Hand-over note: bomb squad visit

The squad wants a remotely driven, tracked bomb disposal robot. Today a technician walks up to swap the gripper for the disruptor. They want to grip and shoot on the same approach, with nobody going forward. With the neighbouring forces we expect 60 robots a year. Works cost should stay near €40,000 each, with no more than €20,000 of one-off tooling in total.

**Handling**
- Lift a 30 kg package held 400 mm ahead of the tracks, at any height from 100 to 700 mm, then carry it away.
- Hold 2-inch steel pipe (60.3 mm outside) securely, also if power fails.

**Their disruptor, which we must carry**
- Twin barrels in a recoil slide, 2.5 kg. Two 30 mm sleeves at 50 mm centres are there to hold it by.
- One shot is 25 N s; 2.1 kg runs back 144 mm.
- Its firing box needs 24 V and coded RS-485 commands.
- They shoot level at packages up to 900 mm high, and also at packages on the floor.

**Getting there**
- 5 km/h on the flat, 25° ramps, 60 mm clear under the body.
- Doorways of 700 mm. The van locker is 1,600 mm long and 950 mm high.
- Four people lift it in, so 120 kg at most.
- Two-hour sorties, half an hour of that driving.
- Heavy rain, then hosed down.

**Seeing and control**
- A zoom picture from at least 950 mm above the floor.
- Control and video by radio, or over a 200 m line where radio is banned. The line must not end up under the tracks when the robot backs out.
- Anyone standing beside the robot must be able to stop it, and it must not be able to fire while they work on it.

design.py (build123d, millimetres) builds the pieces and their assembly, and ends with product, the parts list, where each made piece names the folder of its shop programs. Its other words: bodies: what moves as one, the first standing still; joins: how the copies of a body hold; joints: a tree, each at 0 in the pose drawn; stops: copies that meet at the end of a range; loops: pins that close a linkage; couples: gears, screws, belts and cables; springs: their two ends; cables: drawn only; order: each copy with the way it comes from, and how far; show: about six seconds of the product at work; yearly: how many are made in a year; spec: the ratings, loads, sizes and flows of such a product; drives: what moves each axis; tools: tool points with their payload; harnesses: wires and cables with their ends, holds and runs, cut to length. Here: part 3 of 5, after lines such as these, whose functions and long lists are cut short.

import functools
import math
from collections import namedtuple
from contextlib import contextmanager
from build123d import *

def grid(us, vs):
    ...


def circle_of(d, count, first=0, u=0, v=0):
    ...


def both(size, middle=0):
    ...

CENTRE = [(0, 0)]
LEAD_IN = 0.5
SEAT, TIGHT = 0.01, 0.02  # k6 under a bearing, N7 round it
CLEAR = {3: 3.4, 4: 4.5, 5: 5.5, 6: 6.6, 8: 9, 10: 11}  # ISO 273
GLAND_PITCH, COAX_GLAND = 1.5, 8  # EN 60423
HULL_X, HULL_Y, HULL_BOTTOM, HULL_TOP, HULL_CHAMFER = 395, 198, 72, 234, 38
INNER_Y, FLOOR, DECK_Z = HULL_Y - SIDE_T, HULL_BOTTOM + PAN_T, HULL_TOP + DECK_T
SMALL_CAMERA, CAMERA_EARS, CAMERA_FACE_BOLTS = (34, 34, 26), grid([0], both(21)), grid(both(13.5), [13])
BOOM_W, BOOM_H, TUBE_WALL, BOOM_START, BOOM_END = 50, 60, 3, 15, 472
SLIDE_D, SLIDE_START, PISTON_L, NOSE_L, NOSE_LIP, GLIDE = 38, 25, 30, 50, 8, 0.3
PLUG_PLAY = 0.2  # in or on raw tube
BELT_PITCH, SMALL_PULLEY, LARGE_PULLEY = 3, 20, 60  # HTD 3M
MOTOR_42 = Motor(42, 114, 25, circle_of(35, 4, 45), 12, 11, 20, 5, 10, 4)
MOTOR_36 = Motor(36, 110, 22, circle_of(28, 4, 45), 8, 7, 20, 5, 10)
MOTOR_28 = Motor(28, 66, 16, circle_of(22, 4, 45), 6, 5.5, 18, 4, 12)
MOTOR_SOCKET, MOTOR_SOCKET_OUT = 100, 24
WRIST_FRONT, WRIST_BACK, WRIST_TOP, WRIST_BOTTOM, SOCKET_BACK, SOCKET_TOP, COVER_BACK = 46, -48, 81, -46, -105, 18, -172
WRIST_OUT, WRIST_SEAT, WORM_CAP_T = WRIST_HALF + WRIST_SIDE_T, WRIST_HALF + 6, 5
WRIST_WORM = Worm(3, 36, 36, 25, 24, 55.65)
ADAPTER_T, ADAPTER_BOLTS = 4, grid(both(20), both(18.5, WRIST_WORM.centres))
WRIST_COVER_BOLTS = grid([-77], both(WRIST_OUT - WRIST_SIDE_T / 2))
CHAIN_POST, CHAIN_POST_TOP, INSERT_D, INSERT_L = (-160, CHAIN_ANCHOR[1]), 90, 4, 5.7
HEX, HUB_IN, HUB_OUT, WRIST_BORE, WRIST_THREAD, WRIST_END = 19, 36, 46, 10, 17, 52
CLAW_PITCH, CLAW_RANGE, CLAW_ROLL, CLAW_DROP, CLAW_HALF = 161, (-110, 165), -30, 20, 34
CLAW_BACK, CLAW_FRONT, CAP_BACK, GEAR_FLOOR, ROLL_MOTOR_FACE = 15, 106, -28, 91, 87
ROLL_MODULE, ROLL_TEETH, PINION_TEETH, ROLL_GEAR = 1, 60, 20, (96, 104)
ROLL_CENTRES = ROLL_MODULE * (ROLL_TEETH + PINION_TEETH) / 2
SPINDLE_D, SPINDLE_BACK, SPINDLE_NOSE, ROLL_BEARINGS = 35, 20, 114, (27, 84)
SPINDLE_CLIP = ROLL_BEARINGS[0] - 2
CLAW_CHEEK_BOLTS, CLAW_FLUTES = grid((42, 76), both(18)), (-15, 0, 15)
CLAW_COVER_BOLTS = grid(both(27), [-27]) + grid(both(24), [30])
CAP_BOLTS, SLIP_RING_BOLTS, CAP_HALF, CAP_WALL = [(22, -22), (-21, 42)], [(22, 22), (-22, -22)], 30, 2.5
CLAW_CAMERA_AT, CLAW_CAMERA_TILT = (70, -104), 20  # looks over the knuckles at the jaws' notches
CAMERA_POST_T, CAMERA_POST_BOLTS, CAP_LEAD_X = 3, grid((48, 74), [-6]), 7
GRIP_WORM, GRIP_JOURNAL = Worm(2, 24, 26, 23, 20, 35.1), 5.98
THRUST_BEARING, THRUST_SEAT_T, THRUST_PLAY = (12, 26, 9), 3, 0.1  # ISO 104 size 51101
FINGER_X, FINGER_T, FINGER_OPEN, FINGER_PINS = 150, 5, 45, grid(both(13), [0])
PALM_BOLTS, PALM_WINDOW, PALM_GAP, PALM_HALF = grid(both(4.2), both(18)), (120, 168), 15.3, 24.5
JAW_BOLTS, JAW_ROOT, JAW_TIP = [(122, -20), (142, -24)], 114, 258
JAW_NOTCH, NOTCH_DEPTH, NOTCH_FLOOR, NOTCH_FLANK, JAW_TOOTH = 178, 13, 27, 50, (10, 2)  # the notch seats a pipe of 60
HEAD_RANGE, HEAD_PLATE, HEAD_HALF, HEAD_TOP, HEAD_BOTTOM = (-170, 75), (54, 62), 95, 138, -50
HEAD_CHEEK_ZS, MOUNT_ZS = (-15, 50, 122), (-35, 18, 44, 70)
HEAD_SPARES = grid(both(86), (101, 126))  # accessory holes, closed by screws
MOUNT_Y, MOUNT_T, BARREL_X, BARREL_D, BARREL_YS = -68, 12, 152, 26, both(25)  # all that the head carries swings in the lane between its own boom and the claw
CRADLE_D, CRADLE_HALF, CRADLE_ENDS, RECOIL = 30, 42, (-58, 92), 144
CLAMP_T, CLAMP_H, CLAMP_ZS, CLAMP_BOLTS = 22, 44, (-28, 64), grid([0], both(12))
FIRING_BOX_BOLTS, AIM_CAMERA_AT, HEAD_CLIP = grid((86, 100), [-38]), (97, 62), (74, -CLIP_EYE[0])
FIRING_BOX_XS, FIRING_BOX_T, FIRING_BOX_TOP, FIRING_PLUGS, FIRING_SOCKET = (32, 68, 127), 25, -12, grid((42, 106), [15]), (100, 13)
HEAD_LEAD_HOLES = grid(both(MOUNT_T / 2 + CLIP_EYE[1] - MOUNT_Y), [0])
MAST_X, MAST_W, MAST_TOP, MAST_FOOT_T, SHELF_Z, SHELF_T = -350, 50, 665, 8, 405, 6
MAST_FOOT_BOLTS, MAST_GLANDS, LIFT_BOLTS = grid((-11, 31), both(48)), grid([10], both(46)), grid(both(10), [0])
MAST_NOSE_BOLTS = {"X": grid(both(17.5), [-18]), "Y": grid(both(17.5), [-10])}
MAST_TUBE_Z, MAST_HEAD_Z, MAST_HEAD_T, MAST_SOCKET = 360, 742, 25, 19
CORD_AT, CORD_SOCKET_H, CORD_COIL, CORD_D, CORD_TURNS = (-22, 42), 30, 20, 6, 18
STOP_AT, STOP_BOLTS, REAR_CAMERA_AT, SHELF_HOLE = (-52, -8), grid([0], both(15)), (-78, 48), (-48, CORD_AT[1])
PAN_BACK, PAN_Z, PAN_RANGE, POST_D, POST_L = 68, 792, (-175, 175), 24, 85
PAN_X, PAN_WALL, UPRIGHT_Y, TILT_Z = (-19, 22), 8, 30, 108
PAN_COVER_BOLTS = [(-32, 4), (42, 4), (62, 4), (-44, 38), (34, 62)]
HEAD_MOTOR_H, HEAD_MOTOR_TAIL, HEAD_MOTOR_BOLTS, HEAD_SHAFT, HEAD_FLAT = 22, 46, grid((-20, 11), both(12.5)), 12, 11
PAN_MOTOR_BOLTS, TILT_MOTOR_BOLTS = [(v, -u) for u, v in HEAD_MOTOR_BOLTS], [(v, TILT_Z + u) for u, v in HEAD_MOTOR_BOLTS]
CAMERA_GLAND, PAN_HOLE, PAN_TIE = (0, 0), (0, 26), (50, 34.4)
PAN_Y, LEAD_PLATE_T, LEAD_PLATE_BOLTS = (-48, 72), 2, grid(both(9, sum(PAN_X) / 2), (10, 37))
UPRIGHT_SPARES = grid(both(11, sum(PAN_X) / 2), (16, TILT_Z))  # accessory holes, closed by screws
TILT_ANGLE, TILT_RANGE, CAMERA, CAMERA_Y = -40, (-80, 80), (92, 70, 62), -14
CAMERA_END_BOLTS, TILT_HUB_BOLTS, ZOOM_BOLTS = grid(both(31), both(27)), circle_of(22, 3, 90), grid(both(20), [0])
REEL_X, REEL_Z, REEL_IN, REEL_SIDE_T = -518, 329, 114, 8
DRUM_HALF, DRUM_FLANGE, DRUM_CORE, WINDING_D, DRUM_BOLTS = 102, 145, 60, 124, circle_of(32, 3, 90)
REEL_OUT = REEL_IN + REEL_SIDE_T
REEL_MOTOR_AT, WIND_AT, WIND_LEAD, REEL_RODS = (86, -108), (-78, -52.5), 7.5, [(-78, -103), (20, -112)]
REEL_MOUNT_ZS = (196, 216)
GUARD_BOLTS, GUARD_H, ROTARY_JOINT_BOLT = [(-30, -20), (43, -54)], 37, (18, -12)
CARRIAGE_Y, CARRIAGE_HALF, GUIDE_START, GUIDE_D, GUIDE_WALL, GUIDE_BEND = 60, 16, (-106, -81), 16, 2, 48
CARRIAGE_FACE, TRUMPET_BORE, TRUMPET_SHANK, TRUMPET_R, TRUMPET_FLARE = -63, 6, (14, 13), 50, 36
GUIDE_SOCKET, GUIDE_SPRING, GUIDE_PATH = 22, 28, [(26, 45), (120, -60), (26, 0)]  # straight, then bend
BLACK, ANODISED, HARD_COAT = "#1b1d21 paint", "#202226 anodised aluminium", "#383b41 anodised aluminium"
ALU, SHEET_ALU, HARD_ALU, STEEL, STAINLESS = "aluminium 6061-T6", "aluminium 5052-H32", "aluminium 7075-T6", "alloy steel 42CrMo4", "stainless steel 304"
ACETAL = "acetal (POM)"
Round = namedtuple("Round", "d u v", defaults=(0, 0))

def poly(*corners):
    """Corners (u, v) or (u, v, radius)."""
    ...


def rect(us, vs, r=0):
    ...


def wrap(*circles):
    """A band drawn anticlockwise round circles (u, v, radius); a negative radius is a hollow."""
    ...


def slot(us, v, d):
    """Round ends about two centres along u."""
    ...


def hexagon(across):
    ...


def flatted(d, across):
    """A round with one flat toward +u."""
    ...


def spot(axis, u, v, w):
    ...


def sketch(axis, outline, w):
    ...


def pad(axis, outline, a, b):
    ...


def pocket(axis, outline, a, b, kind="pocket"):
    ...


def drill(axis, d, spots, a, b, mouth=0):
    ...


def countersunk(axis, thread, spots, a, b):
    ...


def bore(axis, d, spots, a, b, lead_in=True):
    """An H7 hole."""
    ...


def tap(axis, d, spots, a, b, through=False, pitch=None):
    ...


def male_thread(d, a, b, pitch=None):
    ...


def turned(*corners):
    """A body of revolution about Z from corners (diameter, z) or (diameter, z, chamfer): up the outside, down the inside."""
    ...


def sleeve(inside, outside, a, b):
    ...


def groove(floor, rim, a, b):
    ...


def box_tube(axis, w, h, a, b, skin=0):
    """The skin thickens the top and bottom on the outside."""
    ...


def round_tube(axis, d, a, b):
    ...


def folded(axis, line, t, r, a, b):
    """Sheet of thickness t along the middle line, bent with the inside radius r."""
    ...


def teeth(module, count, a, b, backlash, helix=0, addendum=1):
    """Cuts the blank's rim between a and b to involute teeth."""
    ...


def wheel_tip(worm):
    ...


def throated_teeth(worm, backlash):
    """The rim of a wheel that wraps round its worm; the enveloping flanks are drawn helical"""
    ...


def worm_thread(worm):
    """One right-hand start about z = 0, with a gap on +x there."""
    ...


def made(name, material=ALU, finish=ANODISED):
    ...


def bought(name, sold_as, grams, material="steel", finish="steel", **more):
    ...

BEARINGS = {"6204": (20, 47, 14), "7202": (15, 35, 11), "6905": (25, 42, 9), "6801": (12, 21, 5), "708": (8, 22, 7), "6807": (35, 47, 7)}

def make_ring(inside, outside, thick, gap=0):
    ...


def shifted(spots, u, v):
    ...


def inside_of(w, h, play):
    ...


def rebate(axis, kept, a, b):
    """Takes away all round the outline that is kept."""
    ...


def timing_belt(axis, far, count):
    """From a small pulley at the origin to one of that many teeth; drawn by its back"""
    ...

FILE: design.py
def wrist_motor_cover(side):
    """Narrow at the back, where the tool swings past it inboard and the nut of the motor's plug stands out of it outboard."""
    mouth, room, wall = WRIST_BACK - ADAPTER_T - 0.3, MOTOR_SOCKET_OUT + 0.5, 2.5
    inside, heights = sorted((side * room, -side * (MOTOR_42.d / 2 + 0.5))), (SOCKET_TOP + wall, WRIST_TOP - wall)
    right, left = [[(mouth, s * WRIST_OUT), (-86, s * WRIST_OUT), (-98, y + s * wall), (COVER_BACK, y + s * wall)] for s, y in zip((-1, 1), inside)]
    with BuildPart() as cover:
        pad("Z", poly(*left, *right[::-1]), SOCKET_TOP, WRIST_TOP)
        chamfer(cover.faces().sort_by(Axis.X)[0].edges(), 1.5)
        pocket("X", rect(both(room), heights, 2), mouth, -84)
        pocket("X", rect(inside, heights, 2), mouth, COVER_BACK + 4)
        pad("Z", rect(both(7, CHAIN_POST[0]), (-6, 21), 3), WRIST_TOP, CHAIN_POST_TOP)
        drill("Y", 24, [(WRIST_BACK - ADAPTER_T - MOTOR_SOCKET, WRIST_WORM.centres)], side * WRIST_OUT, side * 20)
        drill("Z", CLEAR[4], WRIST_COVER_BOLTS, WRIST_TOP, SOCKET_TOP)
        drill("Z", INSERT_D, [CHAIN_POST], CHAIN_POST_TOP, CHAIN_POST_TOP - INSERT_L - 1)
    return cover.part


@made("Right wrist motor cover", "PA12", "#1b1d21 plastic")
def make_right_wrist_motor_cover():
    return wrist_motor_cover(-1)


@made("Left wrist motor cover", "PA12", "#1b1d21 plastic")
def make_left_wrist_motor_cover():
    return wrist_motor_cover(1)


@bought("Threaded insert", "knurled heat-set insert M3 x 5.7", 0.3, "brass", "brass")
def make_threaded_insert():
    with BuildPart() as insert:
        pad("Z", Round(INSERT_D + 0.04), -INSERT_L, 0)
        tap("Z", 3, CENTRE, 0, -INSERT_L, through=True)
    return insert.part


def hex_socket(span):
    drill("Y", HEX - 0.2, CENTRE, *span)
    pocket("Y", hexagon(HEX), *span, kind="broach")


@made("Shaft collar")
def make_shaft_collar():
    with BuildPart() as collar:
        pad("Y", Round(40), -HUB_OUT, -HUB_IN)
        hex_socket((-HUB_OUT, -HUB_IN))
    return collar.part


# ---------------------------------------------------------------- claw
CLAW_OUTLINE = poly((-CLAW_HALF, -CLAW_HALF, 7), (CLAW_HALF, -CLAW_HALF, 7), (CLAW_HALF, 28, 10), (15, 58, 10), (-17, 58, 10), (-CLAW_HALF, 42, 6))
ROLL_MOTOR_AXIS = [(0, ROLL_CENTRES)]


@made("Claw cheek", HARD_ALU)
def make_claw_cheek():
    with BuildPart() as cheek:
        pad("Y", wrap((0, 0, 24), (42, -CLAW_DROP - 18, 10), (76, -CLAW_DROP - 18, 10), (76, 18 - CLAW_DROP, 10)), HUB_IN, HUB_OUT)
        hex_socket((HUB_IN, HUB_OUT))
        countersunk("Y", 5, shifted(CLAW_CHEEK_BOLTS, 0, -CLAW_DROP), HUB_IN, HUB_OUT)
    return cheek.part


@made("Claw housing")
def make_claw_housing():
    with BuildPart() as housing:
        pad("X", CLAW_OUTLINE, CLAW_BACK, CLAW_FRONT)
        drill("X", 64, CENTRE, CLAW_FRONT, GEAR_FLOOR)
        drill("X", 30, ROLL_MOTOR_AXIS, CLAW_FRONT, GEAR_FLOOR)
        bore("X", 47 - TIGHT, CENTRE, GEAR_FLOOR, ROLL_BEARINGS[1])
        drill("X", 48.2, CENTRE, CLAW_BACK, ROLL_BEARINGS[0])  # room to spread the circlip, DIN 471
        bore("X", 47 - TIGHT, CENTRE, ROLL_BEARINGS[0], ROLL_BEARINGS[0] + 7, lead_in=False)
        drill("X", 44, CENTRE, ROLL_BEARINGS[0] + 7, ROLL_BEARINGS[1])
        drill("X", MOTOR_28.d + 1, ROLL_MOTOR_AXIS, CLAW_BACK, ROLL_MOTOR_FACE)
        drill("X", MOTOR_28.boss + 0.2, ROLL_MOTOR_AXIS, GEAR_FLOOR, ROLL_MOTOR_FACE)
        drill("X", 3.2, shifted(MOTOR_28.bolts, *ROLL_MOTOR_AXIS[0]), GEAR_FLOOR, ROLL_MOTOR_FACE)
        tap("X", 3, CLAW_COVER_BOLTS, CLAW_FRONT, CLAW_FRONT - 8)
        tap("X", 4, CAP_BOLTS + SLIP_RING_BOLTS, CLAW_BACK, CLAW_BACK + 9)
        tap("Y", 5, CLAW_CHEEK_BOLTS, -CLAW_HALF, 11.5 - CLAW_HALF)
        tap("Z", 4, CAMERA_POST_BOLTS, -CLAW_HALF, 8 - CLAW_HALF)
        for z in CLAW_FLUTES:
            pocket("Y", slot((30, 80), z, 9), CLAW_HALF, CLAW_HALF - 3)
    return housing.part


@made("Camera post", SHEET_ALU)
def make_camera_post():
    (x, z), t, face = CLAW_CAMERA_AT, CAMERA_POST_T, SMALL_CAMERA[2] / 2
    back, front, top, across = x - 32, x + 18, z - 28, (face, face + t)
    with BuildPart() as post:
        folded("X", [(-14, -CLAW_HALF - t / 2), (face + t / 2, -CLAW_HALF - t / 2), (face + t / 2, top)], t, t, back, front)
        pocket("Y", poly((back, -CLAW_HALF - 24), (back - 5, -CLAW_HALF - 24), (back - 5, top - 5), (x, top - 5), (x, top), (x - 18, top, 8)), *across)
        tap("Y", 3, circle_of(2 * CAMERA_EARS[1][1], 2, 90 + CLAW_CAMERA_TILT, x, z), *across, through=True)
        drill("Z", CLEAR[4], CAMERA_POST_BOLTS, -CLAW_HALF, -CLAW_HALF - t)
    return post.part


@made("Bearing sleeve", finish="aluminium")
def make_bearing_sleeve():  # keeps the circlip's lugs off the outer ring
    with BuildPart() as spacer:
        sleeve(SPINDLE_D + 0.1, 38.6, SPINDLE_CLIP, ROLL_BEARINGS[0])
    return spacer.part


@made("Claw cover")
def make_claw_cover():
    with BuildPart() as cover:
        pad("X", CLAW_OUTLINE, CLAW_FRONT, CLAW_FRONT + 6)
        bore("X", 52, CENTRE, CLAW_FRONT + 6, CLAW_FRONT + 2)
        drill("X", 47, CENTRE, CLAW_FRONT + 2, CLAW_FRONT)
        drill("X", CLEAR[3], CLAW_COVER_BOLTS, CLAW_FRONT + 6, CLAW_FRONT)
    return cover.part


def open_forward(x, v, r):
    """A U about (x, v) that is open toward the claw housing."""
    return [[(CLAW_BACK, v + r)], [(x, v + r), (x - r, v), (x, v - r)], [(CLAW_BACK, v - r)]]


@made("Claw cap", "PA12", "#1b1d21 plastic")
def make_claw_cap():
    """Its collar closes on the cheek round the wrist shaft, so the cables go from the shaft's bore straight into it."""
    def shell(wall):
        side, top = CAP_HALF - wall, 58 - wall
        return poly((-side, -side, 8 - wall), (side, -side, 8 - wall), (side, 33 - wall / 4, 9), (15 - wall / 2, top, 9), (wall / 2 - 16, top, 9), (-side, 44 - wall / 2, 9))

    with BuildPart() as cap:
        pad("X", shell(0), CAP_BACK, CLAW_BACK)
        fillet(cap.faces().sort_by(Axis.X)[0].edges(), 3)
        pad("Y", open_forward(0, CLAW_DROP, 18.5), -CLAW_HALF, 1 - CAP_HALF)
        pocket("X", shell(CAP_WALL), CLAW_BACK, CAP_BACK + 3)
        for boss in CAP_BOLTS:
            pad("X", Round(9, *boss), CAP_BACK + 1, CLAW_BACK)
        drill("X", CLEAR[4], CAP_BOLTS, CAP_BACK, CLAW_BACK)
        pocket("Y", open_forward(0, CLAW_DROP, 14.6), -CLAW_HALF, CAP_WALL - CAP_HALF)
        pocket("Z", open_forward(CAP_LEAD_X, 0, 4), -CAP_HALF, CAP_WALL - CAP_HALF)  # the camera lead's grommet
    return cap.part


@bought("Cap grommet", "split slide-in rubber grommet for a notch of 8 and a cable of 2.5", 1, "rubber", "black rubber")
def make_cap_grommet():
    outside, inside = -CAP_HALF, CAP_WALL - CAP_HALF
    with BuildPart() as grommet:
        pad("Z", open_forward(CAP_LEAD_X, 0, 4.2), outside, inside)
        for span in ((outside - 1, outside), (inside, inside + 1)):
            pad("Z", open_forward(CAP_LEAD_X, 0, 6), *span)
        drill("Z", 2.6, [(CAP_LEAD_X, 0)], outside - 1, inside + 1)
    return grommet.part


@made("Roll spindle", HARD_ALU, HARD_COAT)
def make_roll_spindle():
    d, slim, tip = SPINDLE_D + SEAT, SPINDLE_D - 0.03, ROLL_MODULE * (ROLL_TEETH + 2)
    with BuildPart() as spindle:
        turned((29, SPINDLE_BACK, 0.3), (slim, SPINDLE_BACK, LEAD_IN), (slim, ROLL_BEARINGS[1] - 1), (d, ROLL_BEARINGS[1]), (d, GEAR_FLOOR), (38.5, GEAR_FLOOR),
               (38.5, ROLL_GEAR[0]), (tip, ROLL_GEAR[0]), (tip, ROLL_GEAR[1]), (45, ROLL_GEAR[1]),
               (45, SPINDLE_NOSE, LEAD_IN), (MOTOR_28.boss + 0.2, SPINDLE_NOSE), (MOTOR_28.boss + 0.2, SPINDLE_NOSE - 4), (29, SPINDLE_NOSE - 4))
        groove(33, slim, SPINDLE_CLIP - 1.6, SPINDLE_CLIP)  # DIN 471
        teeth(ROLL_MODULE, ROLL_TEETH, *ROLL_GEAR, 0.08)
        drill("Z", 3.2, MOTOR_28.bolts, SPINDLE_NOSE, SPINDLE_NOSE - 4)
        tap("Z", 4, PALM_BOLTS, SPINDLE_NOSE, SPINDLE_NOSE - 11.5)
    return spindle.part


@made("Roll pinion", STEEL, "steel")
def make_roll_pinion():
    with BuildPart() as pinion:
        sleeve(5, ROLL_MODULE * (PINION_TEETH + 2), *ROLL_GEAR)
        teeth(ROLL_MODULE, PINION_TEETH, *ROLL_GEAR, 0.08)
        pocket("Z", flatted(MOTOR_28.shaft + 0.05, MOTOR_28.flat + 0.05), *ROLL_GEAR, kind="broach")
    return pinion.part


SLIP_RING = "flanged capsule slip ring, 6 ways, 2 A"


@bought("Slip ring stator", SLIP_RING, 14, "PA6", "black plastic")
def make_slip_ring_stator():
    with BuildPart() as stator:
        pad("X", wrap(*[(*s, 4.5) for s in SLIP_RING_BOLTS]), CLAW_BACK - 2, CLAW_BACK)
        pad("X", Round(16), CLAW_BACK - 14, CLAW_BACK)
        drill("X", 8.1, CENTRE, CLAW_BACK, CLAW_BACK - 10)
        drill("X", CLEAR[4], SLIP_RING_BOLTS, CLAW_BACK - 2, CLAW_BACK)
    return stator.part


@bought("Slip ring rotor", SLIP_RING, 5, "PA6", "black plastic")
def make_slip_ring_rotor():
    with BuildPart() as rotor:
        pad("X", Round(8), CLAW_BACK - 10, SPINDLE_BACK)
        pad("X", Round(28.9), SPINDLE_BACK, SPINDLE_BACK + 3)
    return rotor.part


THRUST_X = SPINDLE_NOSE + THRUST_SEAT_T
THRUST_UNIT = "thrust ball bearing 51101, {} x {} x {}, 15 kN static".format(*THRUST_BEARING)
for part_name, hole_d in (("Thrust bearing seat ring", THRUST_BEARING[0] + 1), ("Thrust bearing shaft ring", THRUST_BEARING[0])):
    bought(part_name, THRUST_UNIT, 11)(functools.partial(make_ring, hole_d, THRUST_BEARING[1], THRUST_BEARING[2] / 2))


@made("Thrust seat", STAINLESS, "steel")
def make_thrust_seat():  # stands on the spindle's nose between the motor's screw heads
    r, notch, deep = 14.1, 3.3, 7.8
    lip = math.sqrt(r * r - notch * notch)
    quarter = [[(deep, -notch)], [(deep, notch)], [(lip, notch), (r / math.sqrt(2), r / math.sqrt(2)), (notch, lip)]]
    with BuildPart() as seat:
        pad("Z", [[(u * c - v * s, u * s + v * c) for u, v in part] for c, s in circle_of(2, 4) for part in quarter], 0, THRUST_SEAT_T)
        drill("Z", 8, CENTRE, THRUST_SEAT_T, 0)
    return seat.part

@made("Grip worm", STEEL, "steel")
def make_grip_worm():  # closing, it bears on the palm's bush; opening, on the thrust bearing; it stays 1 off the motor shaft's shoulder
    tip, end, tail, collar = GRIP_WORM.d + 2 * GRIP_WORM.module, GRIP_WORM.long / 2, THRUST_X + 1 - FINGER_X, PALM_WINDOW[1] - 1 - THRUST_PLAY - FINGER_X
    d, shoulder = THRUST_BEARING[0] + SEAT, THRUST_X + THRUST_BEARING[2] - FINGER_X
    with BuildPart() as worm:
        turned((0, tail), (d, tail, LEAD_IN), (d, shoulder), (18.5, shoulder), (18.5, -end), (tip, -end, 2), (tip, end, 2), (12, end), (12, collar),
               (GRIP_JOURNAL, collar), (GRIP_JOURNAL, collar + 7, LEAD_IN), (0, collar + 7))
        worm_thread(GRIP_WORM)
        drill("Z", 6.1, CENTRE, tail, tail + 5)
        for side in (-1, 1):  # the motor's tang drives in this slot
            pocket("Y", rect(both(MOTOR_28.tang / 2), (tail + 2, tail + 13), MOTOR_28.tang / 2), side * 9.25, -side * 0.5)
    return worm.part


@bought("Finger wheel", "throated worm wheel, module 2, 23 teeth, CuAl10Ni, bore 8, reamed for two dowels", 245, "aluminium bronze", "bronze")
def make_finger_wheel():
    span = both(GRIP_WORM.face / 2)
    with BuildPart() as wheel:
        sleeve(8, wheel_tip(GRIP_WORM), *span)
        throated_teeth(GRIP_WORM, 0.2)
        bore("Z", 4, [(v, u) for u, v in FINGER_PINS], *span)
    return wheel.part


@made("Palm", HARD_ALU)
def make_palm():
    pivots, end, top = grid([FINGER_X], both(GRIP_WORM.centres)), PALM_WINDOW[1] + 6, 46
    half = [(SPINDLE_NOSE, -24), (FINGER_X - 7, -top, 8), (FINGER_X + 10, -top, 10), (PALM_WINDOW[1] - 4, -8, 6), (end, -8, 2)]
    with BuildPart() as palm:
        pad("Y", poly(*half, *[(c[0], -c[1], *c[2:]) for c in half[::-1]]), *both(PALM_HALF))
        for side in (-1, 1):
            pocket("Z", rect(PALM_WINDOW, both(PALM_GAP), 6.2), side * top, -side * 0.5)
        drill("X", 28.6, CENTRE, SPINDLE_NOSE, PALM_WINDOW[0] + 5)
        drill("X", CLEAR[4], PALM_BOLTS, SPINDLE_NOSE, PALM_WINDOW[0] + 1)
        bore("X", 8, CENTRE, end, PALM_WINDOW[1])
        bore("Y", 8, pivots, PALM_HALF, PALM_GAP)
        tap("Y", 6, pivots, -PALM_HALF, -PALM_GAP, through=True)
    return palm.part


@made("Finger plate", HARD_ALU)
def make_finger_plate():
    span = both(FINGER_T / 2)
    windows = [[(6, 17), (20, 9), (28, 18), (18, 27)], [(24, 30), (34, 22), (48, 24), (38, 38)], [(47, 35), (57, 23), (76, 17), (80, 22)], [(82, 13), (107, -12), (113, -5), (87, 18)]]
    with BuildPart() as finger:
        pad("Y", poly((-19, -19, 18), (17, -19, 18), (25, 4, 20), (54, 21, 34), (90, 0, 40), (114, -31, 6), (152, -31, 3), (152, -18, 5), (93, 26, 40), (35, 49, 7), (2, 26, 40), (-19, 11, 18)), *span)
        for corners in windows:
            pocket("Y", poly(*[(*c, 2) for c in corners]), *span)
        drill("Y", 8.3, CENTRE, *span)
        bore("Y", 4, FINGER_PINS, *span)
        drill("Y", CLEAR[4], JAW_BOLTS, *span)
    return finger.part


@made("Jaw tip", HARD_ALU, "#b9975b anodised aluminium")
def make_jaw_tip():
    face, span, (pitch, deep) = 0.3 - GRIP_WORM.centres, both(GRIP_WORM.face / 2), JAW_TOOTH
    lips = both(NOTCH_FLOOR / 2 + NOTCH_DEPTH / math.tan(math.radians(NOTCH_FLANK)), JAW_NOTCH)
    notch = [(lips[0], face), *[(x, face + NOTCH_DEPTH, 6) for x in both(NOTCH_FLOOR / 2, JAW_NOTCH)], (lips[1], face)]

    def serrated(start, count):
        return [corner for x in range(start, start + count * pitch, pitch) for corner in ((x + 0.5, face), (x + pitch / 2, face + deep, 3.2), (x + pitch - 0.5, face))]

    with BuildPart() as jaw:
        pad("Y", poly((JAW_ROOT, face, 2), *serrated(JAW_ROOT + 7, 3), *notch, *serrated(JAW_TIP - 53, 5), (JAW_TIP, face, 1), (JAW_TIP, face + 5, 2),
                      (JAW_NOTCH + 12, face + 25, 10), (JAW_ROOT, face + 23, 4)), *span)
        tap("Y", 4, JAW_BOLTS, *span, through=True)
    return jaw.part


# ---------------------------------------------------------------- disruptor head
CLAMP_BACK = BARREL_X - CLAMP_T


@made("Head cheek")
def make_head_cheek():
    span, front = both((HUB_OUT - HUB_IN) / 2), HEAD_PLATE[0]
    with BuildPart() as cheek:
        pad("Y", poly((-32, -25, 22), (front, -25), (front, HEAD_TOP - 4), (front - 18, HEAD_TOP - 4, 5)), *span)
        pocket("Y", poly((4, 24, 4), (28, 24, 4), (28, 88, 3)), *span)
        hex_socket(span)
        tap("X", 5, grid([0], HEAD_CHEEK_ZS), front, front - 12)
    return cheek.part


HEAD_CHEEK_BOLTS = grid(both((HUB_IN + HUB_OUT) / 2), HEAD_CHEEK_ZS)


@made("Head plate")
def make_head_plate():
    half = [(HUB_IN, HEAD_TOP - 16, 4), (HUB_IN, HEAD_BOTTOM, 3), (HEAD_HALF, HEAD_BOTTOM, 5), (HEAD_HALF, HEAD_TOP, 3)]
    with BuildPart() as plate:
        pad("X", poly(*half, *[(-u, v, r) for u, v, r in half[::-1]]), *HEAD_PLATE)
        for side in (-1, 1):
            pocket("X", rect(both(13, side * 63), (84, HEAD_TOP - 12), 5), *HEAD_PLATE)
        tap("X", 5, HEAD_SPARES, *HEAD_PLATE, through=True)
        drill("X", CLEAR[5], HEAD_CHEEK_BOLTS, *HEAD_PLATE)
        drill("X", CLEAR[6], grid(both(MOUNT_Y), MOUNT_ZS), *HEAD_PLATE)
        drill("X", 12, HEAD_LEAD_HOLES, *HEAD_PLATE)
    return plate.part


@made("Disruptor mount")
def make_disruptor_mount():
    span = both(MOUNT_T / 2)
    with BuildPart() as mount:
        pad("Y", rect((HEAD_PLATE[1], CLAMP_BACK), (HEAD_BOTTOM, 86), 2), *span)
        pocket("Y", rect((82, 113), (-20, 44), 8), *span)
        tap("X", 6, grid([0], MOUNT_ZS), HEAD_PLATE[1], HEAD_PLATE[1] + 14)
        tap("X", 6, [s for z in CLAMP_ZS for s in shifted(CLAMP_BOLTS, 0, z)], CLAMP_BACK, CLAMP_BACK - 13)
        drill("Y", CLEAR[4], FIRING_BOX_BOLTS, *span)
        tap("Y", 3, [(AIM_CAMERA_AT[0] + v, AIM_CAMERA_AT[1]) for _, v in CAMERA_EARS], *span, through=True)
        tap("Y", 3, [HEAD_CLIP], *span, through=True)
    return mount.part


@made("Barrel clamp", finish=HARD_COAT)
def make_barrel_clamp():
    r, gap = CRADLE_D / 2, 0.5
    lip = math.sqrt(r * r - gap * gap)
    with BuildPart() as clamp:
        pad("Z", poly((gap, -CRADLE_HALF), (CLAMP_T, -CRADLE_HALF, 10), (CLAMP_T, CRADLE_HALF, 10), (gap, CRADLE_HALF)) + [[(gap, y + lip), (r, y), (gap, y - lip)] for y in BARREL_YS[::-1]], *both(CLAMP_H / 2))
        drill("X", CLEAR[6], CLAMP_BOLTS, CLAMP_T, gap)
    return clamp.part


# Barrels and damper, 2.1 kg, run back in the cradle, to which the damper's rod is fixed: a shot of 25 N s is 150 J, or 1 kN over the stroke and 160 N m at the wrist
# Across the boom at full reach that is 1250 N m at the shoulder, for which slide tube, lever pin and actuator are sized
DISRUPTOR = f"twin-barrel EOD water-jet disruptor in a recoil slide with hydraulic damper and return spring, stroke {RECOIL}, outside only"
YOKE, DAMPER_ROD = (CRADLE_ENDS[0] - 12, CRADLE_ENDS[0]), 10


@bought("Disruptor cradle", DISRUPTOR, 370, "aluminium and steel", BLACK)
def make_disruptor_cradle():
    """Two guide sleeves between cross plates, which bear on the clamps."""
    (back, front), held = CRADLE_ENDS, CLAMP_H / 2 + 0.05
    with BuildPart() as cradle:
        for y in BARREL_YS:
            pad("Z", Round(CRADLE_D, 0, y), back, front)
        for span in ((back, CLAMP_ZS[0] - held), (CLAMP_ZS[1] + held, front)):
            pad("Z", rect(both(19), both(CRADLE_HALF), 17), *span)
        pad("X", poly((-7, front), (7, front), (7, 172, 5), (-7, 172, 5)), -10, 10)  # sight block
        pad("Z", Round(DAMPER_ROD), back, back - RECOIL - 30)
        drill("Z", BARREL_D + 0.1, grid([0], BARREL_YS), back, front)
    return cradle.part


@bought("Disruptor barrels", DISRUPTOR, 1500, "stainless steel", "stainless steel")
def make_disruptor_barrels():
    collar = CRADLE_ENDS[1] + RECOIL
    with BuildPart() as barrel:
        turned((0, YOKE[1]), (BARREL_D, YOKE[1]), (BARREL_D, collar), (29, collar), (29, 250), (35, 252), (35, 278), (22, 296), (12, 296), (12, 286), (0, 286))
        for rim, z in ((29, 243), (35, 257), (35, 273)):
            groove(rim - 2, rim, z, z + 2)
    with BuildPart() as barrels:
        pad("Z", rect(both(17), both(CRADLE_HALF), 14), YOKE[1] - 4, YOKE[1])
        with Locations(*grid([0], BARREL_YS)):
            add(barrel.part)
        drill("Z", DAMPER_ROD + 1, CENTRE, *YOKE)
    return barrels.part


@bought("Disruptor damper", DISRUPTOR, 600, "aluminium", BLACK)
def make_disruptor_damper():
    with BuildPart() as damper:
        turned((0, -258), (42, -258, 3), (42, -204, 2), (30, -204), (30, YOKE[0]), (0, YOKE[0]))
        pad("Z", rect(both(17), both(CRADLE_HALF), 14), YOKE[0], YOKE[1] - 4)
        drill("Z", DAMPER_ROD + 0.1, CENTRE, YOKE[1], -240)
        for y in both(28):
            for d, span in ((17, (-96, YOKE[0])), (13, (-116, -96)), (17, (-132, -116))):
                pad("Z", Round(d, 0, y), *span)
    return damper.part


@bought("Firing box", "sealed two-channel disruptor interface box, 24 V 0.2 A, worked by coded RS-485 commands, outputs shorted while unpowered", 230, "aluminium", BLACK)
def make_firing_box():  # the leads that are plugged on for each use are left off
    with BuildPart() as box:
        pad("Y", rect(FIRING_BOX_XS[1:], (-64, FIRING_BOX_TOP), 4), 0, FIRING_BOX_T)
        pad("Y", rect(FIRING_BOX_XS[::2], (-64, HEAD_BOTTOM - 1), 4), 0, FIRING_BOX_T)
        for plug in FIRING_PLUGS:
            for d, span in ((17, (-92, -60)), (13, (-112, -92)), (17, (-128, -112))):
                pad("Z", Round(d, *plug), *span)
        tap("Y", 4, FIRING_BOX_BOLTS, 0, 10)
    return box.part


# ---------------------------------------------------------------- mast and camera head
MAST_BASE = DECK_Z + MAST_FOOT_T


@made("Mast column", finish=BLACK)
def make_mast_column():
    with BuildPart() as column:
        box_tube("Z", MAST_W, MAST_W, MAST_BASE - MAST_TOP, 0)
        for axis in "XY":
            for side in (-1, 1):
                drill(axis, CLEAR[3], MAST_NOSE_BOLTS[axis], side * MAST_W / 2, side * (MAST_W / 2 - TUBE_WALL))
        drill("X", 4, [(0, MAST_BASE - MAST_TOP + 7)], MAST_W / 2, MAST_W / 2 - TUBE_WALL)  # drain
    return column.part


@made("Mast foot", finish=BLACK)
def make_mast_foot():
    down = (MAST_FOOT_T, 0)
    with BuildPart() as foot:
        pad("Z", rect(both(38), both(58), 6), 0, MAST_FOOT_T)
        tap("Z", 5, MAST_FOOT_BOLTS, *down, through=True)
        drill("Z", CLEAR[4], LIFT_BOLTS, *down)
        drill("Z", 10, CENTRE, *down)
        tap("Z", 12, MAST_GLANDS, *down, through=True, pitch=GLAND_PITCH)
    return foot.part


@made("Mast shelf", finish=BLACK)
def make_mast_shelf():
    down = (0, -SHELF_T)
    with BuildPart() as shelf:
        pad("Z", poly((-78, -36, 6), (34, -36, 6), (34, 36, 6), (-30, 76, 10), (-96, 76, 6), (-96, 22, 6), (-78, 16, 4)), -SHELF_T, 0)
        pocket("Z", rect(both(MAST_W / 2 + 0.2, -0.2), both(MAST_W / 2 + 0.2, -0.2), TUBE_WALL), *down)  # lies against two faces for welding
        drill("Z", CLEAR[4], shifted(STOP_BOLTS, *STOP_AT), *down)
        tap("Z", 3, shifted(CAMERA_EARS, *REAR_CAMERA_AT), *down, through=True)
        tap("Z", 8, [CORD_AT], *down, through=True)
        drill("Z", 9, [STOP_AT, REAR_CAMERA_AT, SHELF_HOLE], *down)
    return shelf.part


STOP_STATION = "emergency stop station, 30 mm mushroom head, twist release, 1 NC, 24 V 3 A"


@bought("Stop box", STOP_STATION, 90, "PC", "#3a1f22 plastic")
def make_stop_box():
    with BuildPart() as box:
        pad("X", rect(both(24), (0, 50), 5), -22, 20)
        tap("Z", 4, STOP_BOLTS, 0, 10)
    return box.part


@bought("Stop button", STOP_STATION, 15, "PC", "#a8241e plastic")
def make_stop_button():
    with BuildPart() as button:
        turned((0, 0), (20, 0), (20, 9), (30, 9), (30, 19, 4), (0, 19))
    return button.part


LIFT = "in-line electric linear actuator 24 V, 300 N, 20 mm/s, stroke 300, with end switches and encoder"


@bought("Mast actuator", LIFT, 560, "aluminium", "aluminium")
def make_mast_actuator():
    with BuildPart() as case:
        turned((0, 0), (30, 0), (30, 430, 1), (18.1, 430), (18.1, 90), (0, 90))
        tap("Z", 4, LIFT_BOLTS, 0, 10)
    return case.part


@bought("Mast actuator rod", LIFT, 170, "stainless steel", "chrome")
def make_mast_actuator_rod():
    with BuildPart() as rod:
        turned((0, -350), (18, -350), (18, 0, LEAD_IN), (0, 0))
        tap("Z", 8, CENTRE, 0, -14)
    return rod.part


@made("Mast tube", finish=HARD_COAT)
def make_mast_tube():
    with BuildPart() as tube:
        round_tube("Z", SLIDE_D, 0, MAST_HEAD_Z + MAST_SOCKET - MAST_TUBE_Z)
        for side in (-1, 1):
            tap("Y", 3, [(0, PISTON_L / 2)], side * SLIDE_D / 2, side * 15, through=True)
        drill("Y", 4.2, [(0, MAST_HEAD_Z + MAST_SOCKET / 2 - MAST_TUBE_Z)], -SLIDE_D / 2, -15)
    return tube.part


MAST_PISTON_HALF = MAST_W / 2 - TUBE_WALL - GLIDE


@made("Mast piston", ACETAL, "white plastic")
def make_mast_piston():
    with BuildPart() as piston:
        pad("Z", inside_of(MAST_W, MAST_W, GLIDE), 0, PISTON_L)
        bore("Z", SLIDE_D + PLUG_PLAY, CENTRE, PISTON_L, 0)
        for side in (-1, 1):
            countersunk("Y", 3, [(0, PISTON_L / 2)], side * MAST_PISTON_HALF, side * 18)
    return piston.part


@made("Mast nose", ACETAL, "black plastic")
def make_mast_nose():
    half = MAST_W / 2 - TUBE_WALL - PLUG_PLAY
    with BuildPart() as nose:
        pad("Z", rect(both(MAST_W / 2), both(MAST_W / 2), 4), -NOSE_L, NOSE_LIP)
        rebate("Z", inside_of(MAST_W, MAST_W, PLUG_PLAY), -NOSE_L, 0)
        bore("Z", SLIDE_D + GLIDE, CENTRE, -NOSE_L, NOSE_LIP)
        for axis in "XY":
            for side in (-1, 1):
                tap(axis, 3, MAST_NOSE_BOLTS[axis], side * half, side * (half - 8))
    return nose.part


@bought("Wing screw", "wing screw DIN 316 M4 x 10", 4, "stainless steel")
def make_wing_screw():
    wing = [(3, 1), (10, 5, 2), (10, 10.5, 2.5), (5, 10.5, 2), (2, 4)]
    with BuildPart() as screw:
        turned((0, -10), (4, -10, 0.4), (4, 0), (8, 0), (6.5, 4.5), (0, 4.5))
        pad("Y", poly(*wing, *[(-c[0], *c[1:]) for c in wing[::-1]]), -0.9, 0.9)
        male_thread(4, 0, -10)
    return screw.part


@made("Mast head")
def make_mast_head():
    with BuildPart() as head:
        pad("Z", poly((26, -26, 16), (26, 26, 16), (-8, 26, 5), (-8, 54, 12), (-36, 54, 12), (-44, 20, 8), (-PAN_BACK - 20, 20, 12), (-PAN_BACK - 20, -20, 12), (-30, -26, 20)), 0, MAST_HEAD_T)
        bore("Z", SLIDE_D + PLUG_PLAY, CENTRE, 0, MAST_SOCKET)
        drill("Z", CLEAR[8], CENTRE, MAST_HEAD_T, MAST_SOCKET)
        bore("Z", POST_D, [(-PAN_BACK, 0)], MAST_HEAD_T, 0)
        tap("Z", 8, [CORD_AT], 0, 10)
        tap("X", 6, [(0, MAST_HEAD_T / 2)], -PAN_BACK - 20, -PAN_BACK - 10, through=True)
        tap("Y", 4, [(0, MAST_SOCKET / 2)], -26, -18, through=True)
    return head.part


@bought("Cord socket", "sealed 15-way elbow connector with solder cups and M8 fixing stud", 22, "PA6", "black plastic")
def make_cord_socket():
    with BuildPart() as socket:
        turned((0, -6), (8, -6), (8, 0), (17, 0), (17, 20), (11, CORD_SOCKET_H), (0, CORD_SOCKET_H))
        male_thread(8, 0, -6)
    return socket.part


CORD_L = MAST_HEAD_Z - SHELF_Z - 2 * CORD_SOCKET_H


@bought("Coiled cord", "retractile spring cord, 13 cores of 0.14 mm2 and a 75 ohm coax, PUR, 200 to 600 long", 70, "TPU", "black rubber")
def make_coiled_cord():
    with BuildPart() as cord:
        path = Edge.make_helix((CORD_L - 10) / CORD_TURNS, CORD_L - 10, CORD_COIL / 2, center=(0, 0, 5))
        with BuildSketch(Plane(path @ 0, z_dir=path % 0)):
            Circle(CORD_D / 2)
        sweep(path=path, is_frenet=True)
        for span in ((0, 10), (CORD_L - 10, CORD_L)):  # moulded ends
            pad("Z", Round(CORD_COIL + CORD_D + 1), *span)
    return cord.part


HEAD_STACK = PAN_WALL + HEAD_MOTOR_H + 0.5
HEAD_SLIP_FIT = BEARINGS["6801"][1] + 0.03  # each bearing comes pressed on its shaft, and slides into the housing
HEAD_JOURNAL = [(14.5, -2), (14.5, 0), (HEAD_SHAFT + SEAT, 0), (HEAD_SHAFT + SEAT, HEAD_STACK + 3, LEAD_IN)]


def head_drive_end():
    groove(11.5, HEAD_SHAFT + SEAT, HEAD_STACK, HEAD_STACK + 1.1)  # DIN 471
    pocket("X", rect(both(12), (PAN_WALL - 1, HEAD_STACK + 12)), HEAD_SHAFT / 2 + SEAT, HEAD_FLAT - HEAD_SHAFT / 2)


@made("Pan post", HARD_ALU)
def make_pan_post():
    with BuildPart() as post:
        turned((12, -POST_L), (POST_D - 0.04, -POST_L, 1), (POST_D - 0.04, -2, LEAD_IN), *HEAD_JOURNAL, (7, HEAD_STACK + 3), (7, -20), (12, -21.5))
        head_drive_end()
    return post.part


TILT_HUB_BACK = CAMERA_Y + CAMERA[1] / 2 - UPRIGHT_Y


@made("Tilt hub")
def make_tilt_hub():
    with BuildPart() as hub:
        turned((0, TILT_HUB_BACK), (30, TILT_HUB_BACK), (30, TILT_HUB_BACK + 4, LEAD_IN), (14.5, TILT_HUB_BACK + 4), *HEAD_JOURNAL[1:], (0, HEAD_STACK + 3))
        head_drive_end()
        drill("Z", CLEAR[3], TILT_HUB_BOLTS, TILT_HUB_BACK, TILT_HUB_BACK + 4)
    return hub.part


PAN_OUTLINE = poly((PAN_Y[0], 0, 2), (PAN_Y[1], 0, 2), (PAN_Y[1], 132, 10), (UPRIGHT_Y, 132, 4), (UPRIGHT_Y, 47, 6), (PAN_Y[0], 47, 2))


@made("Pan housing")
def make_pan_housing():
    tilt_axis, wall = [(0, TILT_Z)], UPRIGHT_Y + PAN_WALL
    with BuildPart() as housing:
        pad("X", PAN_OUTLINE, *PAN_X)
        pocket("X", poly((-40, PAN_WALL, 5.2), (68, PAN_WALL, 5.2), (68, 128, 7), (wall, 128, 5.2), (wall, 44, 6), (-40, 44, 5.2)), PAN_X[0], PAN_X[1] - 4)
        bore("Z", HEAD_SLIP_FIT, CENTRE, 0, 5)
        drill("Z", 18, CENTRE, 5, PAN_WALL)
        drill("Z", CLEAR[3], PAN_MOTOR_BOLTS, 0, PAN_WALL)
        bore("Y", HEAD_SLIP_FIT, tilt_axis, UPRIGHT_Y, UPRIGHT_Y + 5)
        drill("Y", 18, tilt_axis, UPRIGHT_Y + 5, wall)
        drill("Y", CLEAR[3], TILT_MOTOR_BOLTS, UPRIGHT_Y, wall)
        drill("Y", 10, [PAN_HOLE], PAN_Y[0], PAN_Y[0] + PAN_WALL)
        tap("Y", 3, LEAD_PLATE_BOLTS, PAN_Y[0], PAN_Y[0] + 5)
        tap("Y", 3, UPRIGHT_SPARES, PAN_Y[1], PAN_Y[1] - 4, through=True)
        tap("X", 3, PAN_COVER_BOLTS, PAN_X[0], PAN_X[0] + 7)
    return housing.part


@made("Pan cover")
def make_pan_cover():
    with BuildPart() as cover:
        pad("X", PAN_OUTLINE, PAN_X[0] - 2, PAN_X[0])
        drill("X", CLEAR[3], PAN_COVER_BOLTS, PAN_X[0] - 2, PAN_X[0])
    return cover.part


@made("Lead plate", finish="aluminium")
def make_lead_plate():
    span = (PAN_Y[0] - LEAD_PLATE_T, PAN_Y[0])
    with BuildPart() as plate:
        pad("Y", rect(both(17.5, sum(PAN_X) / 2), (3, 44), 3), *span)
        drill("Y", 6, [PAN_HOLE], *span)
        drill("Y", CLEAR[3], LEAD_PLATE_BOLTS, *span)
    return plate.part


HEAD_MOTOR = "hollow-shaft worm gear motor 24 V 5 rpm, 2 N m, with full-turn Hall angle sensor, 0 to 5 V"


@bought("Head gear motor", HEAD_MOTOR, 130, "zinc alloy", "zinc alloy")
def make_head_gear_motor():
    with BuildPart() as motor:
        pad("Z", rect((-24, 14.5), both(16), 3), -HEAD_MOTOR_H, 0)
        pad("X", Round(20, 0, -HEAD_MOTOR_H / 2), -HEAD_MOTOR_TAIL, -24)
        drill("Z", 17.1, CENTRE, 0, -HEAD_MOTOR_H)
        tap("Z", 3, HEAD_MOTOR_BOLTS, 0, -7)
    return motor.part


@bought("Head motor sleeve", HEAD_MOTOR, 18)
def make_head_motor_sleeve():
    with BuildPart() as output:
        pad("Z", Round(17), -HEAD_MOTOR_H - 0.5, 0)
        pocket("Z", flatted(HEAD_SHAFT + 0.05, HEAD_FLAT + 0.05), 0, -HEAD_MOTOR_H - 0.5)
    return output.part


CAMERA_OUTLINE = rect(both(CAMERA[1] / 2), both(CAMERA[2] / 2), 4)
CAMERA_END = CAMERA[0] / 2
LENS_AT, LAMP_AT = (0, -4), grid(both(21), [17])


@made("Camera housing")
def make_camera_housing():
    with BuildPart() as housing:
        pad("X", CAMERA_OUTLINE, *both(CAMERA_END))
        for side in (-1, 1):
            pocket("X", rect(both(CAMERA[1] / 2 - 4.5), both(CAMERA[2] / 2 - 3), 10), side * CAMERA_END, -side * 0.5)
            tap("X", 3, CAMERA_END_BOLTS, side * CAMERA_END, side * (CAMERA_END - 7))
        tap("Y", 3, [(v, u) for u, v in TILT_HUB_BOLTS], CAMERA[1] / 2, CAMERA[1] / 2 - 4.5, through=True)
        tap("Y", COAX_GLAND, [CAMERA_GLAND], -CAMERA[1] / 2, 4.5 - CAMERA[1] / 2, through=True)
        drill("Z", CLEAR[3], ZOOM_BOLTS, -CAMERA[2] / 2, 3 - CAMERA[2] / 2)
    return housing.part


@made("Camera back")
def make_camera_back():
    with BuildPart() as back:
        pad("X", CAMERA_OUTLINE, -CAMERA_END - 3, -CAMERA_END)
        drill("X", CLEAR[3], CAMERA_END_BOLTS, -CAMERA_END - 3, -CAMERA_END)
    return back.part


@made("Camera front")
def make_camera_front():
    span = (CAMERA_END, CAMERA_END + 3)
    with BuildPart() as front:
        pad("X", CAMERA_OUTLINE, *span)
        drill("X", 36, [LENS_AT], *span)
        drill("X", 10, LAMP_AT, *span)
        drill("X", CLEAR[3], CAMERA_END_BOLTS, *span)
    return front.part


@made("Camera window", "acrylic", "clear")
def make_camera_window():
    with BuildPart() as window:
        pad("X", rect(both(CAMERA[1] / 2 - 5.5), both(CAMERA[2] / 2 - 4), 9), CAMERA_END - 2, CAMERA_END)
    return window.part


@bought("Zoom camera", "colour zoom camera block, 26x, with two LED lamps, 12 V 4 W", 240, "ABS", "black plastic")
def make_zoom_camera():
    floor = 3 - CAMERA[2] / 2
    with BuildPart() as camera:
        pad("X", rect((-14, 22), (floor, 20), 2), -40, 28)
        pad("X", rect(both(26), (-22, 23), 6), 28, 34)
        pad("X", Round(34, *LENS_AT), 34, 42)
        drill("X", 22, [LENS_AT], 42, 38, mouth=29)
        for lamp in LAMP_AT:
            pad("X", Round(8, *lamp), 34, 42)
        tap("Z", 3, ZOOM_BOLTS, floor, floor + 7)
    return camera.part


# ---------------------------------------------------------------- tether reel
@made("Reel side")
def make_reel_side():
    wall, span = -HULL_X - REEL_X, both(REEL_SIDE_T / 2)
    with BuildPart() as side:
        pad("Y", poly((wall, -144), (wall, -100), (10, 22, 14), (-14, 20, 14), (-96, -42, 14), (-96, -118, 12), (60, -144, 20)), *span)
        pocket("Y", poly((-56, -50, 6), (-2, -22, 6), (52, -86, 6), (-56, -94, 6)), *span)
        bore("Y", 14, CENTRE + [WIND_AT], *span)
        drill("Y", MOTOR_36.boss + 0.3, [REEL_MOTOR_AT], *span)
        drill("Y", 3.2, shifted(MOTOR_36.bolts, *REEL_MOTOR_AT), *span)
        drill("Y", CLEAR[5], REEL_RODS, *span)
        tap("Y", 4, GUARD_BOLTS + [ROTARY_JOINT_BOLT], *span, through=True)
        tap("X", 5, [(0, z - REEL_Z) for z in REEL_MOUNT_ZS], wall, wall - 13.5)
    return side.part


@made("Reel rod", STAINLESS, "stainless steel")
def make_reel_rod():
    with BuildPart() as rod:
        pad("Y", Round(10), *both(REEL_IN))
        for side in (-1, 1):
            tap("Y", 5, CENTRE, side * REEL_IN, side * (REEL_IN - 10))
    return rod.part


@made("Drum core", ACETAL, "black plastic")
def make_drum_core():
    with BuildPart() as core:
        pad("Z", Round(DRUM_CORE), *both(DRUM_HALF))
        for side in (-1, 1):
            tap("Z", 4, DRUM_BOLTS, side * DRUM_HALF, side * (DRUM_HALF - 12))
        pocket("X", rect(both(4.6), (DRUM_HALF - 90, DRUM_HALF + 10), 4.6), DRUM_CORE / 2, -3)  # the fibre's inner end sinks to the axis in bends of R50
    return core.part


@made("Drum flange", finish=HARD_COAT)
def make_drum_flange():
    with BuildPart() as flange:
        pad("Z", Round(DRUM_FLANGE), 0, 3)
        drill("Z", 8, CENTRE, 3, 0)
        drill("Z", CLEAR[4], DRUM_BOLTS, 3, 0)
    return flange.part


STUB_FOOT = DRUM_HALF + 3
STUB_NECK = [(42, STUB_FOOT), (42, STUB_FOOT + 4, LEAD_IN), (18, STUB_FOOT + 4), (18, REEL_IN - 1.2), (11.98, REEL_IN - 1.2)]
BELT_ROWS = (REEL_OUT + 7, REEL_OUT + 23)


@made("Drive stub", STAINLESS, "steel")
def make_drive_stub():
    end = BELT_ROWS[1] + 10
    with BuildPart() as stub:
        turned((0, STUB_FOOT), *STUB_NECK, (11.98, REEL_OUT + 1, LEAD_IN), (8.01, REEL_OUT + 1), (8.01, end, LEAD_IN), (0, end))
        pocket("X", rect(both(12), (REEL_OUT + 1, end + 8)), 4.01, 3)
        drill("Z", CLEAR[4], DRUM_BOLTS, STUB_FOOT, STUB_FOOT + 4)
    return stub.part


@made("Hollow stub", STAINLESS, "steel")
def make_hollow_stub():
    with BuildPart() as stub:
        turned((7, STUB_FOOT), *STUB_NECK, (11.98, REEL_OUT - 1, LEAD_IN), (7, REEL_OUT - 1))
        drill("Z", CLEAR[4], DRUM_BOLTS, STUB_FOOT, STUB_FOOT + 4)
    return stub.part


@bought("Tether winding", "armoured fibre-optic tether line 2.5 mm, 250 m, wound", 1350, "TPU", "#d9482b plastic")
def make_tether_winding():
    r, pitch = WINDING_D / 2, 3
    layer = [[(r - 0.8, z), (r, z + pitch / 2), (r - 0.8, z + pitch)] for z in range(-DRUM_HALF, DRUM_HALF, pitch)]
    with BuildPart() as winding:
        revolve(sketch("Y", [[(DRUM_CORE / 2, -DRUM_HALF)], *layer, [(DRUM_CORE / 2, DRUM_HALF)]], 0), Axis.Z)  # one body, the outer turns as rings
    return winding.part


ROTARY_JOINT = "fibre-optic rotary joint, single channel, with torque arm"


@bought("Rotary joint", ROTARY_JOINT, 45, "stainless steel")
def make_rotary_joint():
    with BuildPart() as joint:
        pad("Y", wrap((0, 0, 12), (*ROTARY_JOINT_BOLT, 5)), 0, 3)
        pad("Y", Round(17), 3, 24)
        drill("Y", 7.1, CENTRE, 0, 12)
        drill("Y", CLEAR[4], [ROTARY_JOINT_BOLT], 0, 3)
    return joint.part


@bought("Rotary joint spindle", ROTARY_JOINT, 6, "stainless steel")
def make_rotary_joint_spindle():
    with BuildPart() as spindle:
        pad("Y", Round(7.01), -10, 12)
    return spindle.part


LEVEL_WIND = "self-reversing lead screw 16 x 7.5 with pawl nut, travel 194"


@bought("Level wind screw", LEVEL_WIND, 340, "stainless steel")
def make_level_wind_screw():
    end, collar = BELT_ROWS[1] + 6, REEL_IN - 1.2
    with BuildPart() as screw:
        turned((0, -REEL_OUT), (11.98, -REEL_OUT, LEAD_IN), (11.98, -collar), (16, -collar), (16, collar), (11.98, collar), (11.98, REEL_OUT + 1, LEAD_IN), (8, REEL_OUT + 1), (8, end), (0, end))
        for k in range(-13, 14):  # the crossed grooves as rings
            groove(13, 16, k * WIND_LEAD - 1.5, k * WIND_LEAD + 1.5)
        pocket("Z", rect((3, 5), both(4)), end, REEL_OUT + 1)
    return screw.part


@bought("Level wind nut", LEVEL_WIND, 60, "bronze", "bronze")
def make_level_wind_nut():
    with BuildPart() as nut:
        sleeve(16.1, 24.05, *both(CARRIAGE_HALF))
    return nut.part


@made("Wind carriage")
def make_wind_carriage():
    span, nose = both(CARRIAGE_HALF), GUIDE_START[0] - GUIDE_SOCKET
    with BuildPart() as carriage:
        pad("Y", poly((CARRIAGE_FACE, -115, 8), (CARRIAGE_FACE, -40, 8), (-88, -26, 8), (-90, -4, 3), (-104, -4, 3), (-108, -66, 8), (nose, -66, 3), (nose, -96, 3), (-96, -115, 8)), *span)
        bore("Y", 24, [WIND_AT], *span)
        drill("Y", 10.3, REEL_RODS[:1], *span)
        drill("X", GUIDE_D + 0.2, [(0, GUIDE_START[1])], nose, GUIDE_START[0])
        drill("X", TRUMPET_SHANK[0] + 0.2, [(0, GUIDE_START[1])], CARRIAGE_FACE, CARRIAGE_FACE - TRUMPET_SHANK[1] - 0.5)
        drill("X", 8, [(0, GUIDE_START[1])], CARRIAGE_FACE - TRUMPET_SHANK[1] - 0.5, GUIDE_START[0])
        tap("Y", 5, [(nose + 10, GUIDE_START[1])], -CARRIAGE_HALF, -6, through=True)
    return carriage.part


@bought("Inlet trumpet", f"polished ceramic trumpet guide, bore {TRUMPET_BORE}, shank {TRUMPET_SHANK[0]}, flared on R{TRUMPET_R}", 20, "ceramic", "dark grey plastic")
def make_inlet_trumpet():  # the tether comes off the drum at 12 to 33 degrees and lies on the flare
    (shank, long), flare = TRUMPET_SHANK, [math.radians(TRUMPET_FLARE * f) for f in (1, 0.5, 0)]
    arc = [(TRUMPET_BORE / 2 + TRUMPET_R * (1 - math.cos(t)), TRUMPET_R * math.sin(t) - long) for t in flare]
    r, z = arc[0]
    with BuildPart() as trumpet:
        revolve(sketch("Y", [arc, [(shank / 2, -long)], [(shank / 2, 0)], [(shank / 2 + 2, 0)], [(r + 2, z - 1.5), (r + 1.75, z + 0.25), (r, z)]], 0), Axis.Z)
    return trumpet.part


def guide_line():
    """Straights and arcs of the guide tube's middle line, which starts rearward."""
    at, way, parts = Vector(0, 0, 0), Vector(-1, 0, 0), []
    for straight, bend in GUIDE_PATH:
        parts.append([at, at := at + way * straight])
        if bend:
            centre = at + way.rotate(Axis.Y, math.copysign(90, bend)) * GUIDE_BEND
            parts.append([centre + (at - centre).rotate(Axis.Y, bend * f) for f in (0, 0.5, 1)])
            at, way = parts[-1][-1], way.rotate(Axis.Y, bend)
    return parts


@bought("Guide spring", "hollow close-wound spring mount 20 x 28 with spigots, folds at 4 N m", 70, "stainless steel", BLACK)
def make_guide_spring():  # lets the guide fold when it is knocked
    start, end, plug = GUIDE_SOCKET, GUIDE_SOCKET + GUIDE_SPRING, GUIDE_D - 2 * (GUIDE_WALL + PLUG_PLAY)
    with BuildPart() as mount:
        turned((7, 0), (GUIDE_D, 0, LEAD_IN), (GUIDE_D, start), (20, start), (20, end), (plug, end), (plug, end + 20, LEAD_IN), (7, end + 20))
        for z in range(start + 4, end, 4):  # the coils as rings
            groove(18, 20, z - 0.5, z + 0.5)
    return mount.part


@made("Tether guide", STAINLESS, BLACK)
def make_tether_guide():
    with BuildPart() as guide:
        with BuildLine() as middle:
            for points in guide_line():
                Line(*points) if len(points) == 2 else ThreePointArc(*points)
        with BuildSketch(Plane.YZ):
            Circle(GUIDE_D / 2)
            Circle(GUIDE_D / 2 - GUIDE_WALL, mode=Mode.SUBTRACT)
        sweep(path=middle.wire())
    return guide.part


@made("Belt guard", "PA12", "#59616b plastic")
def make_belt_guard():
    shell = lambda wall: wrap((0, 0, 17 - wall), (*WIND_AT, 35 - wall), (0, -48, -12 - wall), (*REEL_MOTOR_AT, 21 - wall))
    with BuildPart() as guard:
        pad("Y", shell(0), -GUARD_H, 0)
        fillet(guard.faces().sort_by(Axis.Y)[0].edges(), 2)
        pocket("Y", shell(2.5), 0, 2.5 - GUARD_H)
        for boss in GUARD_BOLTS:
            pad("Y", Round(10, *boss), 1 - GUARD_H, 0)
        drill("Y", CLEAR[4], GUARD_BOLTS, -GUARD_H, 0)
    return guard.part


@bought("Drum belt", "timing belt HTD 336-3M-9", 8, "rubber", "black rubber")
def make_drum_belt():
    return timing_belt("Y", REEL_MOTOR_AT, SMALL_PULLEY)


@bought("Level wind belt", "timing belt HTD 312-3M-9", 7, "rubber", "black rubber")
def make_level_wind_belt():
    return timing_belt("Y", WIND_AT, LARGE_PULLEY)


# ---------------------------------------------------------------- putting it together
WAYS = {sign + axis: spot(axis, 0, 0, int(sign + "1")) for sign in "+-" for axis in "XYZ"}
SIDES = {"right": -1, "left": 1}
PLACES, BODIES, STEPS = {}, {}, [[]]
JOINS, JOINTS, COUPLES, LOOPS, STOPS, DRIVES = [], [], [], [], [], []


def toward(side, axis="Y"):
    return ("+" if side > 0 else "-") + axis


def on(way, x=0, y=0, z=0, spin=0):
    """A place whose z points that way."""
    return Plane((x, y, z), x_dir=WAYS["+Y" if "X" in way else "+X"], z_dir=WAYS[way]).location * Rot(0, 0, spin)


def join(how, first, *others):
    JOINS.extend([first, other, how] for other in others)


def drive(joint, by, rated, peak, speed, **more):
    DRIVES.append({"joint": joint, "by": list(by), "rated": rated, "peak": peak, "speed": speed, **more})


def couple(follows, driver, between, **how):
    COUPLES.append({"follows": follows, "drive": driver, "between": list(between), **how})
